**Flanged ball screw nut on its shaft**

**Who and why**
- For builders of small machine tools and handling axes, who need a motor-driven slide that reverses without lost motion.
- Sold as a set: flanged nut, balls and a length of shaft.

**Interfaces**
- Slide housing: 40 H7 bore with a flat face. Four tapped M5 holes lie on a 51 mm circle, 30° either side of the horizontal centre line; the customer's screws are class 8.8.
- A bellows plate lies flat against the front of the flange.
- Customers' drives are set for 7.5 mm of travel a turn, right hand.
- Customers turn a 17 mm journal, 25 mm long, on each shaft end.
- The customer fits an M6 × 1 grease nipple from the side.

**Room**
- Nut: at most 65 mm long, 72 mm wide and 52 mm high, without the nipple.
- Shaft: at most 225 mm long as supplied.

**Performance**
- Travel: at least 80 mm after the journals are cut.
- Thrust: 2.5 kN mean, 10 kN peak, both ways. Guides take side loads.
- Life: 500 km at the mean thrust.
- Speed: 15 m/min.
- No measurable free play on reversal.
- Travel error: at most 0.05 mm over the travel.

**Environment**
- Greased, with chips and coolant mist around the nut. Chips must stay out of the ball track.

**Volume and cost**
- 10,000 sets a year.
- Works cost: at most €90 a set.

**Maker**
- A precision turning and milling shop.
- It can't roll or grind threads, and turns nothing after hardening.

# The design

**1. Loads and travel**

Thrust passes from the shaft through the balls to the nut, then through the flange to the slide. I check this path at 13 kN, 1.3 times the peak. At 7.5 mm a turn, 15 m/min means 2,000 turns a minute.

The shaft needs two 25 mm journals, the nut's length, 80 mm of travel and one spare turn at each end. With a 59 mm nut that is 50 + 59 + 80 + 15 = 204 mm.

**2. Bringing the balls back inside a 40 mm barrel**

The balls are 4.762 mm, a stock size, on a 25 mm centre circle. The nut's groove reaches a radius of 14.93 mm, which leaves 5.06 mm of barrel wall.

- An outside return tube needs a 5 mm bore and about 0.5 mm of wall. Even laid directly on the groove's root it reaches 14.93 + 6 = 20.9 mm, outside the housing bore.
- A return hole along the wall also needs 5 mm, so almost no metal remains.
- A deflector in the nut lifts each ball over one shaft crest and drops it one lead back. Its stack is 12 mm to the crest, 4.76 for the ball, 0.34 headroom and 0.7 roof: 17.8 mm. It fits.

The same stack settles the ball circle. A 32 mm circle with the same balls puts the deflector's back at 21.3 mm. A 20 mm circle leaves a shaft root of 15.1 mm, too small for the 17 mm journal. The 25 mm circle leaves 20.1 mm.

**3. Three circuits, spaced round the nut**

Each circuit is about 82 mm long and holds 16 balls, which leaves about 6 mm free. A seventeenth would leave only 1.4 mm. The balls are unloaded over 70° of each turn, so about 37 of the 48 carry thrust. At 13 kN each takes 13,000 / (37 × sin 45°) = 497 N.

I estimate the dynamic capacity at 13 kN, still to be tested. Life at 2.5 kN is then (13 / 2.5)³ = 141 million turns, or about 1,050 km. Two circuits would have about 9.2 kN and 370 km, short of the target. A fourth, at quarter-turn spacing, makes the nut 67 mm long.

Deflectors in one line must sit whole leads apart. Their pockets are 12.4 mm long axially, so the step would be 15 mm and the nut 69 mm long. At 120° round the nut the step is 10 mm, and the nut is 59 mm.

**4. No free play from one nut**

Two nuts forced apart would remove play, but three more circuits add 30 mm: 89 mm against the 65 allowed. The shaft would grow to 234 mm as well.

Instead, each groove is a gothic arch of two 2.55 mm arcs, and the balls are 0.002 mm oversize. They touch all four flanks at about 45°. I estimate the preload at 450 N, to be confirmed by torque on the first articles. The price is some drag at all times.

**5. Hard grooves without a thread grinder**

The peak load calls for bearing hardness. Carburising and quenching would distort the grooves, and sending 20,000 pieces a year out for thread grinding works against the €90 aim.

Nut and shaft are therefore 31CrMoV9, chased to size in tempered, stress-relieved bar, then nitrided 0.5 mm deep to 62 HRC and polished. There is no quench. The choice of ball size takes up even growth of the skin. Under the skin the shaft still has a 19.1 mm soft core, so the 17 mm journals lie in soft steel, though the customer must first cut through the hard skin. To spare him that, the last 25 mm at each end must be masked before nitriding, which isn't planned yet. At 13 kN a journal sees 13,000 / 227 mm² = 57 MPa, or 65 MPa with 17 N·m of drive torque. A notch factor of 3 makes that 195 MPa, against a fatigue strength of about 400 MPa.

**6. Flange and housing**

The barrel is 39.98 mm, within g6. A round 64 mm flange exceeds the 52 mm height, so two flats bring it to 47 mm. The four counterbores are 5.7 mm deep and sink a 5 mm M5 head below the bellows plate. Thrust alone would put 13,000 / (4 × 14.2 mm²) = 229 MPa in the screws, against a yield of 640 MPa for class 8.8. Tightened to about 7 kN each, they clamp with 28 kN, so 13 kN can't lift the flange.

The M6 grease port is on the flange's rim, at the side. Its 2 mm duct is offset 1.4 mm to the rear; on the port's centre it would break into the wiper's recess.

**7. Deflectors that can't be pushed out**

Each deflector has two wings that seat in the idle part of the nut's groove and stop it moving outward. Epoxy keeps it from moving inward and seals the pocket. If the bond fails, the deflector can sink toward the crest, 0.3 mm away. A ball on the crest has 0.34 mm of headroom, but one at the channel's mouth has less than 0.2 mm and can be pinched, so the bond must hold. That isn't shown yet: bonded deflectors have to be pushed inward after soaking in grease and coolant, and need a positive stop if they give way.

The channel is 5 mm wide, 1.05 ball diameters, and curves smoothly for the speed. Conical lead-ins sink the groove's edge at its mouths.

**8. Keeping chips out**

A PA6 ring at each end carries a 1.5 mm lip that follows the shaft's thread with 0.15 mm of clearance. A rubbing lip would seal better, but adds drag and wears. A dog point screw stops each ring turning or sliding out. One ring serves both ends, so one mould does.

**Making**

- Nut body: turned and chased; flats, pockets and holes milled; nitrided round the ball track; ground outside. A relief at the flange's root lets the wheel run out.
- Shaft: chased between chuck and centre, so the rear end has a centre hole. The groove runs from end to end and needs no run-out. A 0.1 mm deep line follows the crest.
- Deflector: 30,000 a year with a curved channel, so metal injection moulded in 17-4PH. The channel opens toward the pull, and a flat back stands in the furnace.
- Wiper: injection moulded, with its two screw holes drilled in a jig.
- Bought: balls in 0.001 mm size groups, M3 × 4 dog point screws, an M6 plug.

**Assembly**

1. Wash the pieces and choose the ball group.
2. Set the deflectors outward from the bore, hold them on a mandrel and bond them.
3. Stick 16 balls into each circuit with grease.
4. Screw in the shaft.
5. Wind a wiper along the thread into each recess, line its hole up with a pin and lock it with its set screw.
6. Grease, plug the port, run the nut both ways, and measure play and torque.

**Check against the brief**

| Target | Verdict |
|---|---|
| Housing, screws, bellows plate, nipple | Met: 39.98 mm barrel, 4 × M5 on 51 mm, heads 0.7 mm below the face, M6 × 1 at the side |
| Nut 65 × 72 × 52 mm | Met: 59 × 64 × 47 mm |
| Shaft 225 mm | Met: 204 mm |
| 7.5 mm a turn, right hand | Met |
| 17 mm journals | Open: they lie in the 19.1 mm soft core, but the hard skin over it must be cut away first unless the ends are masked |
| 80 mm travel | Met: 95 mm after journals |
| 10 kN peak | Screws (28 kN clamp) and shaft (195 of 400 MPa) met at 13 kN; ball contact to be tested |
| 500 km life | To be tested |
| 15 m/min | To be tested |
| No free play | To be tested on each nut; none by design |
| 0.05 mm travel error | To be tested: the grooves aren't ground after nitriding |
| Chips kept out | Not met for chips finer than the lip's gap; a rubbing lip is needed, then to be tested |
| €90, 10,000 sets a year | Not costed; unground grooves, moulded small parts and stock balls serve it, while many light chasing passes work against it. Their time must be worked out for both targets |

**Weak spots still open**

- Nothing stops the nut at the shaft's end. Without limit switches it runs off and loses its balls. On a vertical axis the slide then drops, brake or no brake. The instructions packed with each set must therefore call for fixed stops on the machine that halt the slide at both ends while the whole nut, and so every ball, is still on the thread. With 25 mm journals that allows at most 204 - 50 - 59 = 95 mm between the two halts, the stops' give included. The customer has to fit these stops, and has still to be asked if he will; an axis without them keeps the danger.
- The screw doesn't lock itself, so a vertical axis needs a brake.
- The wipers leave a gap of up to 0.23 mm when off centre, which mist and fine chips can pass. The ring needs a rubbing lip, at the price of drag.
- PA6 swells with water. Growth of 0.5 % uses up the ring's 0.15 mm play in its recess, and humid air can cause more. The ring must change to a plastic that takes up less water, such as POM.
- A housing that covers the rear wiper's screw must release the nut before that wiper can be changed.

design.py (build123d, millimetres) builds the pieces and their assembly, and ends with product, the parts list, where each made piece names the folder of its shop programs. Its other words: bodies: what moves as one, the first standing still; joins: how the copies of a body hold; joints: a tree, each at 0 in the pose drawn; order: each copy with the way it comes from, and how far; show: about six seconds of the product at work; stands: false if it is held, hung or bolted down; mounted: what a wall, door or bench holds; comes_out: pulls right out; part_of: the larger machine; yearly: how many are made in a year; spec: the ratings, loads, sizes and flows of such a product.

FILE: design.py
"""Flanged ball screw nut with three internal deflectors, on a length of its shaft."""
from bisect import bisect
from itertools import accumulate, pairwise
from math import cos, hypot, isclose, pi, radians, sin, sqrt, tan

from build123d import *


# Ball track: one start, right hand, gothic arch
LEAD = 7.5
PITCH_R = 25 / 2  # ball centres, ISO 3408 nominal diameter 25
BALL_D, BALLS = 4.762, 16  # 3/16 inch, and the number in each circuit
ARCH_R, CREST_R = 2.55, 0.8  # chased to form, nitrided and polished, for want of a thread roller or grinder
CONTACT_ANGLE, PRELOAD = 45, 0.002  # the balls are this much oversize and bear on all four flanks: no backlash, about 450 N
SKEW = hypot(1, sin(radians(CONTACT_ANGLE)) * LEAD / (2 * pi * PITCH_R))  # a ball's path is wider in a plane through the axis
ARCH_SHIFT = (ARCH_R - SKEW * (BALL_D - PRELOAD) / 2) * cos(radians(CONTACT_ANGLE))
RUN_OUT = 0.05  # a groove's rounded edge ends this far clear of the land

# Shaft
SHAFT_D, SHAFT_L = 24, 204
SHAFT_EDGE = 1  # takes the knife edge off the crest where it runs out
SHAFT_FRONT = 74.5  # stands out before the flange
SEAM_DEPTH, SEAM_TIP, SEAM_ANGLE = 0.1, 0.1, 60  # the fine line along the crest
CENTRE_D = 4  # 60 degree centre hole in the rear end
CENTRE_DEPTH = CENTRE_D / 2 / tan(radians(30))

# Nut body
BARREL_D, NUT_L = 40 - 0.02, 59  # DIN 69051 barrel, 40 g6, for a 40 H7 housing
FLANGE_D, FLANGE_T, FLATS, EDGE = 64, 11.5, 47, 0.3
BOLT_CIRCLE, BOLT_ANGLES = 51, (60, 120, 240, 300)
HEAD_D = 10  # DIN 974 counterbore for ISO 4762 M5
BOLT_D, HEAD_DEPTH = 5.5, 5.7
BORE_D = 26
RELIEF_DEPTH, RELIEF_R, RELIEF_W, RELIEF_RAMP = 0.3, 0.8, 2.5, 1.1  # DIN 509 E 0.8 x 0.3
PORT_D, PORT_DEPTH, PORT_Z = 6, 10, 6.5  # M6 x 1 for a DIN 71412 grease nipple
PLUG_L = 6  # ISO 4026 M6, shuts the port until a nipple is fitted
DUCT_D, DUCT_Z = 2, 7.9  # from the port to the bore behind the wiper
POCKET_L, POCKET_W, POCKET_D = 18, 7.5, 9.5
POCKET_SLANT = 28
POCKET_Z, POCKET_ANGLE = 43.5, 90  # the rearmost pocket
POCKET_FOOT = 9  # a pocket ends this far from the axis, inside the bore
LEAD_IN_D, LEAD_IN_ANGLE, LEAD_IN_Y, LEAD_IN_Z = 8, 60, 6.5, -3  # a cone that sinks the groove's edge behind each mouth of the channel
CIRCUITS = 3  # evenly spaced
POCKETS = [(POCKET_Z - k * LEAD * (1 + 1 / CIRCUITS), POCKET_ANGLE - k * 360 / CIRCUITS) for k in range(CIRCUITS)]

# Where the groove crosses +X, from each piece's front face
NUT_PHASE = (POCKET_Z + LEAD / 2 - LEAD * POCKET_ANGLE / 360) % LEAD
SHAFT_PHASE = (NUT_PHASE + SHAFT_FRONT) % LEAD

# Deflector
RETURN_ANGLE, LIFT = 35, 2.1  # a ball leaves the groove so far before the middle, and rises so much
CHANNEL_W, CHANNEL_WALL, CHANNEL_FLARE, CHANNEL_ANGLE = 5, 3, 10, 56
FACE_R = 12.3  # the face toward the shaft, nearer to the crest than the channel's roof is to a ball on it
TOE = 11  # the horns beside the channel's mouths end blunt this far from the axis
BACK, BACK_W, BACK_SLOPE = 17.8, 6, 25  # the back, sunk in the pocket
WING_ROOT, WING_SWEEP, WING_REACH = -24, 72, 8.5
BOND_GAP, SEAT_GAP, DRAFT = 0.08, 0.02, 0.5  # bond line round the plug and under the wings

# Wipers and their set screws
WIPER_D = 31.5
WIPER_W, WIPER_BORE, WIPER_PLAY, WIPER_CORNER = 6, 26.5, 0.15, 0.5
LIP_T, LIP_GAP = 1.5, 0.15
SCREW_D, SCREW_Z = 3, (4, NUT_L - 3)
SCREW_L, DOG_D, DOG_L = 4, 2, 1  # ISO 4028 M3 and its dog point
DOG_HOLE_D = 2.2  # through the wiper's rim
FRONT_TURN, REAR_TURN = ((z - NUT_PHASE) * 360 / LEAD for z in (LIP_T / 2, NUT_L - LIP_T / 2))  # each lip in the groove
DOG_HOLES = [Rot(Z=angle) * Pos(WIPER_D / 2, 0, z) * Rot(Y=90) for angle, z in ((-FRONT_TURN, SCREW_Z[0]), (REAR_TURN, NUT_L - SCREW_Z[1]))]
BASE, TOP = (Align.CENTER, Align.CENTER, Align.MIN), (Align.CENTER, Align.CENTER, Align.MAX)


def groove_section(side, land, edge_r=0, gap=0):
    """The gothic arch of the shaft (side -1) or the nut (side 1) up to the radius land, smaller all round by gap."""
    r, centre, mouth = ARCH_R - gap, PITCH_R - side * ARCH_SHIFT, land - side * (RUN_OUT + gap)
    root = (centre + side * sqrt(r**2 - ARCH_SHIFT**2), 0)
    half = sqrt(r**2 - (mouth - centre) ** 2) - ARCH_SHIFT
    with BuildSketch() as section:
        with BuildLine():
            RadiusArc((mouth, half), root, side * r)
            RadiusArc(root, (mouth, -half), side * r)
            Line((mouth, -half), (mouth, half))
        make_face()
        if edge_r:
            with Locations((mouth - side / 2, 0)):
                Rectangle(1, 2 * (ARCH_R + edge_r))
            fillet([v for v in vertices() if isclose(abs(v.Y), half)], edge_r + gap)
    return Plane.XZ * section.face()


def coil(section, degrees=360):
    """The section swept along the lead."""
    return Solid.sweep(section, Edge.make_helix(LEAD, LEAD * degrees / 360, PITCH_R), is_frenet=True)


def thread(section, phase, length):
    """One turn of the section at each lead, from z = 0 to length."""
    turn = coil(section)
    starts = [phase + k * LEAD for k in range(-2, int(length / LEAD) + 2)]
    return [Pos(Z=z) * turn for z in starts if -1.5 * LEAD < z < length + LEAD / 2]


def track(angle):
    """A ball's centre at that angle from the middle of its deflector: over the crest, then along the groove."""
    phase = pi * max(-1, min(1, angle / RETURN_ANGLE))
    across, radius = (phase + sin(phase)) / pi, PITCH_R + LIFT * (1 + cos(phase)) / 2
    return Vector(radius, 0, LEAD * (angle / 360 - across / 2)).rotate(Axis.Z, angle)


def circuit():
    """Ball centres, evenly spaced round one closed circuit, those in the deflector first."""
    points = [track(tenth / 10) for tenth in range(-1800, 1801)]
    run = [0, *accumulate((b - a).length for a, b in pairwise(points))]
    centres = [points[bisect(run, run[-1] * k / BALLS)] for k in range(BALLS)]
    return sorted(centres, key=lambda centre: -centre.X)


def pocket_outline(gap=0, foot=POCKET_FOOT):
    with BuildSketch(Plane.YZ.offset(foot)) as outline:
        SlotOverall(POCKET_L - 2 * gap, POCKET_W - 2 * gap, rotation=-POCKET_SLANT)
        Circle(POCKET_D / 2 - gap)
    return outline.sketch


def make_screw_shaft():
    with BuildSketch(Plane.XZ) as seam:
        with Locations((SHAFT_D / 2, 0)):
            mouth = SEAM_TIP + 4 * SEAM_DEPTH * tan(radians(SEAM_ANGLE / 2))
            Trapezoid(mouth, 2 * SEAM_DEPTH, 90 - SEAM_ANGLE / 2, rotation=90)
    with BuildPart() as shaft:
        with BuildSketch():
            Circle(SHAFT_D / 2)
        extrude(amount=SHAFT_L)
        chamfer(edges().filter_by(GeomType.CIRCLE), SHAFT_EDGE)
        with Locations((0, 0, SHAFT_L - CENTRE_DEPTH / 2)):
            Cone(0, CENTRE_D / 2, CENTRE_DEPTH, mode=Mode.SUBTRACT)
        add(thread(groove_section(-1, SHAFT_D / 2, CREST_R), SHAFT_PHASE, SHAFT_L), mode=Mode.SUBTRACT)
        add(thread(seam.sketch.face(), SHAFT_PHASE - LEAD / 2, SHAFT_L), mode=Mode.SUBTRACT)
    return shaft.part


def make_nut_body():
    """The flange's face lies on z = 0, its upper flat toward +X."""
    rim, barrel, bore = FLANGE_D / 2, BARREL_D / 2, BORE_D / 2
    neck, neck_end = barrel - RELIEF_DEPTH, FLANGE_T + RELIEF_W
    with BuildPart() as nut:
        with BuildSketch(Plane.XZ):
            Polygon((bore, 0), (rim, 0), (rim, FLANGE_T), (neck, FLANGE_T), (neck, neck_end - RELIEF_RAMP),
                    (barrel, neck_end), (barrel, NUT_L), (bore, NUT_L), align=None)
            fillet(vertices().sort_by_distance((neck, FLANGE_T))[0], RELIEF_R)
            chamfer([*vertices().group_by(Axis.X)[-1], vertices().sort_by_distance((barrel, NUT_L))[0]], EDGE)
            with Locations((0, 0), (0, NUT_L)):
                RectangleRounded(WIPER_D, 2 * WIPER_W, WIPER_CORNER, mode=Mode.SUBTRACT)
        revolve(axis=Axis.Z)
        add(thread(groove_section(1, bore, CREST_R), NUT_PHASE, NUT_L), mode=Mode.SUBTRACT)
        # Flats and bolt holes
        split(bisect_by=Plane.YZ.offset(FLATS / 2), keep=Keep.BOTTOM)
        split(bisect_by=Plane.YZ.offset(-FLATS / 2))
        with Locations(*[Rot(180, 0, angle) * Pos(BOLT_CIRCLE / 2, 0) for angle in BOLT_ANGLES]):
            CounterBoreHole(BOLT_D / 2, HEAD_D / 2, HEAD_DEPTH, FLANGE_T)
            CounterSinkHole(BOLT_D / 2, HEAD_D / 2 + EDGE, HEAD_DEPTH, 90)
        # Deflector pockets, with a lead-in to the groove at each end
        for z, angle in POCKETS:
            place = Pos(Z=z) * Rot(Z=angle)
            extrude(place * pocket_outline(), barrel, mode=Mode.SUBTRACT)
            with Locations(*[place * Pos(POCKET_FOOT, way * LEAD_IN_Y, way * LEAD_IN_Z) * Rot(Y=90) for way in (1, -1)]):
                Cone(LEAD_IN_D / 2, 0, LEAD_IN_D / 2 * tan(radians(LEAD_IN_ANGLE)), align=BASE, mode=Mode.SUBTRACT)
        # Wiper screw holes
        with Locations(*[Plane((x, 0, z), z_dir=(1, 0, 0)) for x, z in zip((FLATS / 2, barrel), SCREW_Z)]):
            CounterSinkHole(SCREW_D / 2, SCREW_D / 2 + EDGE / 2, FLATS / 2 - bore, 90)
        # Grease port and duct
        with Locations(Plane((0, -rim, PORT_Z), z_dir=(0, -1, 0))):
            Hole(PORT_D / 2, PORT_DEPTH)
        with Locations(Plane((0, -rim, DUCT_Z), z_dir=(0, -1, 0))):
            Hole(DUCT_D / 2, rim)
    return nut.part


def deflector_blank():
    """A plug for the pocket, with two wings that seat in the nut's idle groove and take the balls' outward push."""
    wing = coil(groove_section(1, SHAFT_D / 2, gap=SEAT_GAP), WING_SWEEP)
    wing = Pos(Z=LEAD / 2 + LEAD * WING_ROOT / 360) * Rot(Z=WING_ROOT) * wing
    eave_y = WING_REACH - (BACK - POCKET_FOOT) * tan(radians(DRAFT))
    eave_x = BACK - (eave_y - BACK_W / 2) * tan(radians(BACK_SLOPE))
    side = [(POCKET_FOOT, WING_REACH), (eave_x, eave_y), (BACK, BACK_W / 2)]
    with BuildPart() as blank:
        extrude(pocket_outline(BOND_GAP, TOE), BARREL_D / 2 - TOE, taper=DRAFT)
        add([wing, Rot(X=180) * wing])
        with BuildSketch():
            Polygon(*[(x, -y) for x, y in side], *reversed(side), align=None)
        extrude(amount=POCKET_L, both=True, mode=Mode.INTERSECT)
    return blank.part


def return_channel():
    """The S-shaped channel, of U section and open toward the shaft."""
    with BuildSketch() as section:
        with BuildLine():
            roof = CenterArc((0, 0), CHANNEL_W / 2, CHANNEL_FLARE - 90, 180 - 2 * CHANNEL_FLARE)
            Polyline(roof @ 1, roof @ 1 + (roof % 1) * CHANNEL_WALL, roof @ 0 - (roof % 0) * CHANNEL_WALL, roof @ 0)
        make_face()
    stations = []
    for angle in range(-CHANNEL_ANGLE, CHANNEL_ANGLE + 1, 4):
        ahead = (track(angle + 0.1) - track(angle - 0.1)).normalized()
        stations.append(Plane(track(angle), x_dir=Vector(1, 0, 0) - ahead * ahead.X, z_dir=ahead))
    return Solid.make_loft([station * section.wire() for station in stations])


def make_deflector():
    """It lies on +X of the screw's axis, with the middle of its channel at z = 0."""
    with BuildPart() as deflector:
        add(deflector_blank())
        Cylinder(FACE_R, 2 * POCKET_L, rotation=(0, 0, 180), mode=Mode.SUBTRACT)
        add(return_channel(), mode=Mode.SUBTRACT)
    return deflector.part


def wiper_blank():
    """A ring whose lip, at the outer face z = 0, follows the shaft's thread."""
    lip, bore, rim, lean = SHAFT_D / 2 + LIP_GAP, WIPER_BORE / 2, (WIPER_D - WIPER_PLAY) / 2, WIPER_W * tan(radians(DRAFT))
    with BuildPart() as wiper:
        with BuildSketch(Plane.XZ):
            Polygon((lip, 0), (rim, 0), (rim - lean, WIPER_W), (lip, WIPER_W), align=None)
            chamfer(vertices().sort_by_distance((rim, WIPER_W))[0], WIPER_CORNER)
        revolve(axis=Axis.Z)
        add(Pos(Z=(LIP_T - LEAD) / 2) * Rot(Z=180) * coil(groove_section(-1, SHAFT_D / 2, CREST_R, LIP_GAP)))
        split(bisect_by=Plane.XY)
        # Room for grease behind the lip
        with BuildSketch(Plane.XZ):
            Polygon((0, LIP_T), (bore, LIP_T), (bore + 2 * lean, LIP_T + LEAD), (0, LIP_T + LEAD), align=None)
            fillet(vertices().sort_by_distance((bore, LIP_T))[0], WIPER_CORNER)
        revolve(axis=Axis.Z, mode=Mode.SUBTRACT)
    return wiper.part


def make_wiper():
    with BuildPart() as wiper:
        add(wiper_blank())
        # One hole serves at the nut's front, one at its rear; it is lined up by a pin through the tapped hole
        with Locations(*DOG_HOLES):
            Hole(DOG_HOLE_D / 2, (WIPER_D - SHAFT_D) / 2)
    return wiper.part


def make_ball():
    with BuildPart() as ball:
        Sphere(BALL_D / 2)
    return ball.part


def grub_screw(d, length):
    with BuildPart() as screw:
        Cylinder(d / 2, length, align=TOP)
        chamfer(edges().sort_by(Axis.Z)[0], d / 6)
        with BuildSketch():
            RegularPolygon(d / 4, 6, major_radius=False)
        extrude(amount=-0.4 * length, mode=Mode.SUBTRACT)
    return screw.part


def make_set_screw():
    with BuildPart() as screw:
        add(grub_screw(SCREW_D, SCREW_L - DOG_L))
        Cylinder(DOG_D / 2, SCREW_L, align=TOP)
    return screw.part


def make_grease_plug():
    return grub_screw(PORT_D, PLUG_L)


AXIS_Z = FLATS / 2
SHAFT_REAR = SHAFT_L - SHAFT_FRONT - NUT_L
DOG_ROOT = (WIPER_D - WIPER_PLAY - DOG_HOLE_D + DOG_D) / 2 - WIPER_W * tan(radians(DRAFT))  # the cone behind the dog seats in the hole's mouth
SCREW_TOP = DOG_ROOT - DOG_L + SCREW_L
NUT = Plane((0, 0, AXIS_Z), x_dir=(0, 0, 1), z_dir=(1, 0, 0)).location
DEFLECTOR_PLACES = [NUT * Pos(Z=z) * Rot(Z=angle) for z, angle in POCKETS]
BALL_PLACES = [place * Pos(centre) for place in DEFLECTOR_PLACES for centre in circuit()]


def from_bore(name, place):
    """A step for what is carried down the bore and then set outward into its seat."""
    x, y, z = place.position
    return {"put": [name], "path": [list(Vector(0, -y, AXIS_Z - z).normalized() * PITCH_R), [-x - POCKET_L, 0, 0]]}


def wound_in(name, way, length):
    """A step for what is screwed into place along the ball track."""
    return {"put": [name], "from": [way, 0, 0], "travel": length + LEAD, "lead": LEAD, "at": [0, 0, AXIS_Z]}


if __name__ == "__main__":
    deflector, wiper, ball, set_screw = make_deflector(), make_wiper(), make_ball(), make_set_screw()
    assembly = Compound(children=[
        NUT * make_nut_body(),  # Nut body-1
        NUT * Pos(Z=-SHAFT_FRONT) * make_screw_shaft(),  # Screw shaft-1
        *[place * deflector for place in DEFLECTOR_PLACES],  # Deflector
        *[place * ball for place in BALL_PLACES],  # Ball
        NUT * Rot(Z=FRONT_TURN) * wiper,  # Wiper-1
        NUT * Pos(Z=NUT_L) * Rot(Z=REAR_TURN) * Rot(X=180) * wiper,  # Wiper-2
        *[NUT * Pos(SCREW_TOP, 0, z) * Rot(Y=90) * set_screw for z in SCREW_Z],  # Set screw
        NUT * Pos(0, EDGE - FLANGE_D / 2, PORT_Z) * Rot(X=90) * make_grease_plug(),  # Grease plug-1
    ])

product = {
    "name": "Flanged ball screw nut on its shaft",
    "yearly": 10000,
    "pieces": {
        "Nut body": {"folder": "nut_body", "material": "nitriding steel 31CrMoV9", "finish": "bright steel"},
        "Screw shaft": {"folder": "screw_shaft", "material": "nitriding steel 31CrMoV9", "finish": "bright steel"},
        "Deflector": {"folder": "deflector", "material": "stainless steel 17-4PH", "finish": "grey steel"},
        "Wiper": {"folder": "wiper", "material": "PA6", "finish": "#d8d8d6 plastic"},
        "Ball": {"bought": f"BALL {BALL_D}"},  # the middle one of the size groups, 0.001 apart, from which each nut gets its preload
        "Set screw": {"bought": f"dog point set screw ISO 4028 M{SCREW_D}x{SCREW_L}", "material": "steel", "finish": "blackened steel",
                      "threads": [{"male": True, "d": SCREW_D, "pitch": 0.5, "from": [0, 0, 0], "to": [0, 0, DOG_L - SCREW_L]}]},
        "Grease plug": {"bought": f"ISO4026 M{PORT_D}x{PLUG_L}"},
    },
    "bodies": {"nut": ["Nut body-1"], "shaft": ["Screw shaft-1"]},  # the balls roll and circulate, but count as part of the nut
    "joins": [
        *[[f"Deflector-{n + 1}", "Nut body-1", "glue"] for n in range(CIRCUITS)],  # oil-proof epoxy, which also seals the pocket
        *[[screw, "Nut body-1", "glue"] for screw in ("Set screw-1", "Set screw-2", "Grease plug-1")],  # screwed in with a removable thread locker
    ],
    # In a machine the shaft turns in bearings, on ends that the buyer machines, and the nut travels with the slide
    "joints": [{"name": "feed", "type": "screw", "on": "nut", "moves": "shaft", "at": [0, 0, AXIS_Z], "axis": [1, 0, 0], "pitch": LEAD,
                "range": [-SHAFT_REAR * 360 / LEAD, SHAFT_FRONT * 360 / LEAD], "comes_out": True}],  # no stops: the range ends where a wiper reaches the shaft's end
    "order": [
        {"put": ["Nut body-1"]},
        *[from_bore(f"Deflector-{n}", place * Pos(X=PITCH_R)) for n, place in enumerate(DEFLECTOR_PLACES, 1)],
        *[from_bore(f"Ball-{n}", place) for n, place in enumerate(BALL_PLACES, 1)],  # held until the shaft is in by grease, which is not drawn
        wound_in("Screw shaft-1", 1, SHAFT_FRONT + NUT_L),
        wound_in("Wiper-1", -1, SHAFT_FRONT),
        wound_in("Wiper-2", 1, SHAFT_REAR),
        {"put": ["Set screw-1", "Set screw-2"], "from": [0, 0, 1], "travel": 12},
        {"put": ["Grease plug-1"], "from": [0, 1, 0], "travel": 12},
    ],
    "show": [{"move": {"feed": 1800}, "seconds": 1.5}, {"move": {"feed": -1800}, "seconds": 3}, {"move": {"feed": 0}, "seconds": 1.5}],
    "stands": False,
    "mounted": ["Nut body-1"],
    "part_of": "feed axis of a machine tool",
    "spec": {
        "size": [SHAFT_L, FLANGE_D, FLATS],
        "grams": 1030,
        # Barrel and bolt circle are those of size 25; the housing is tapped 4 x M5 to this flange, not to the six-hole DIN pattern.
        "mates": [["Nut body-1", "ball nut 25", [FLANGE_T, 0, AXIS_Z], [1, 0, 0]], ["Nut body-1", f"PCD {BOLT_CIRCLE}"], ["Nut body-1", "M6"]],
        "loads": [{"on": "Screw shaft-1", "newtons": 13000, "way": [1, 0, 0], "at": [-SHAFT_FRONT, 0, AXIS_Z]}],
    },
}
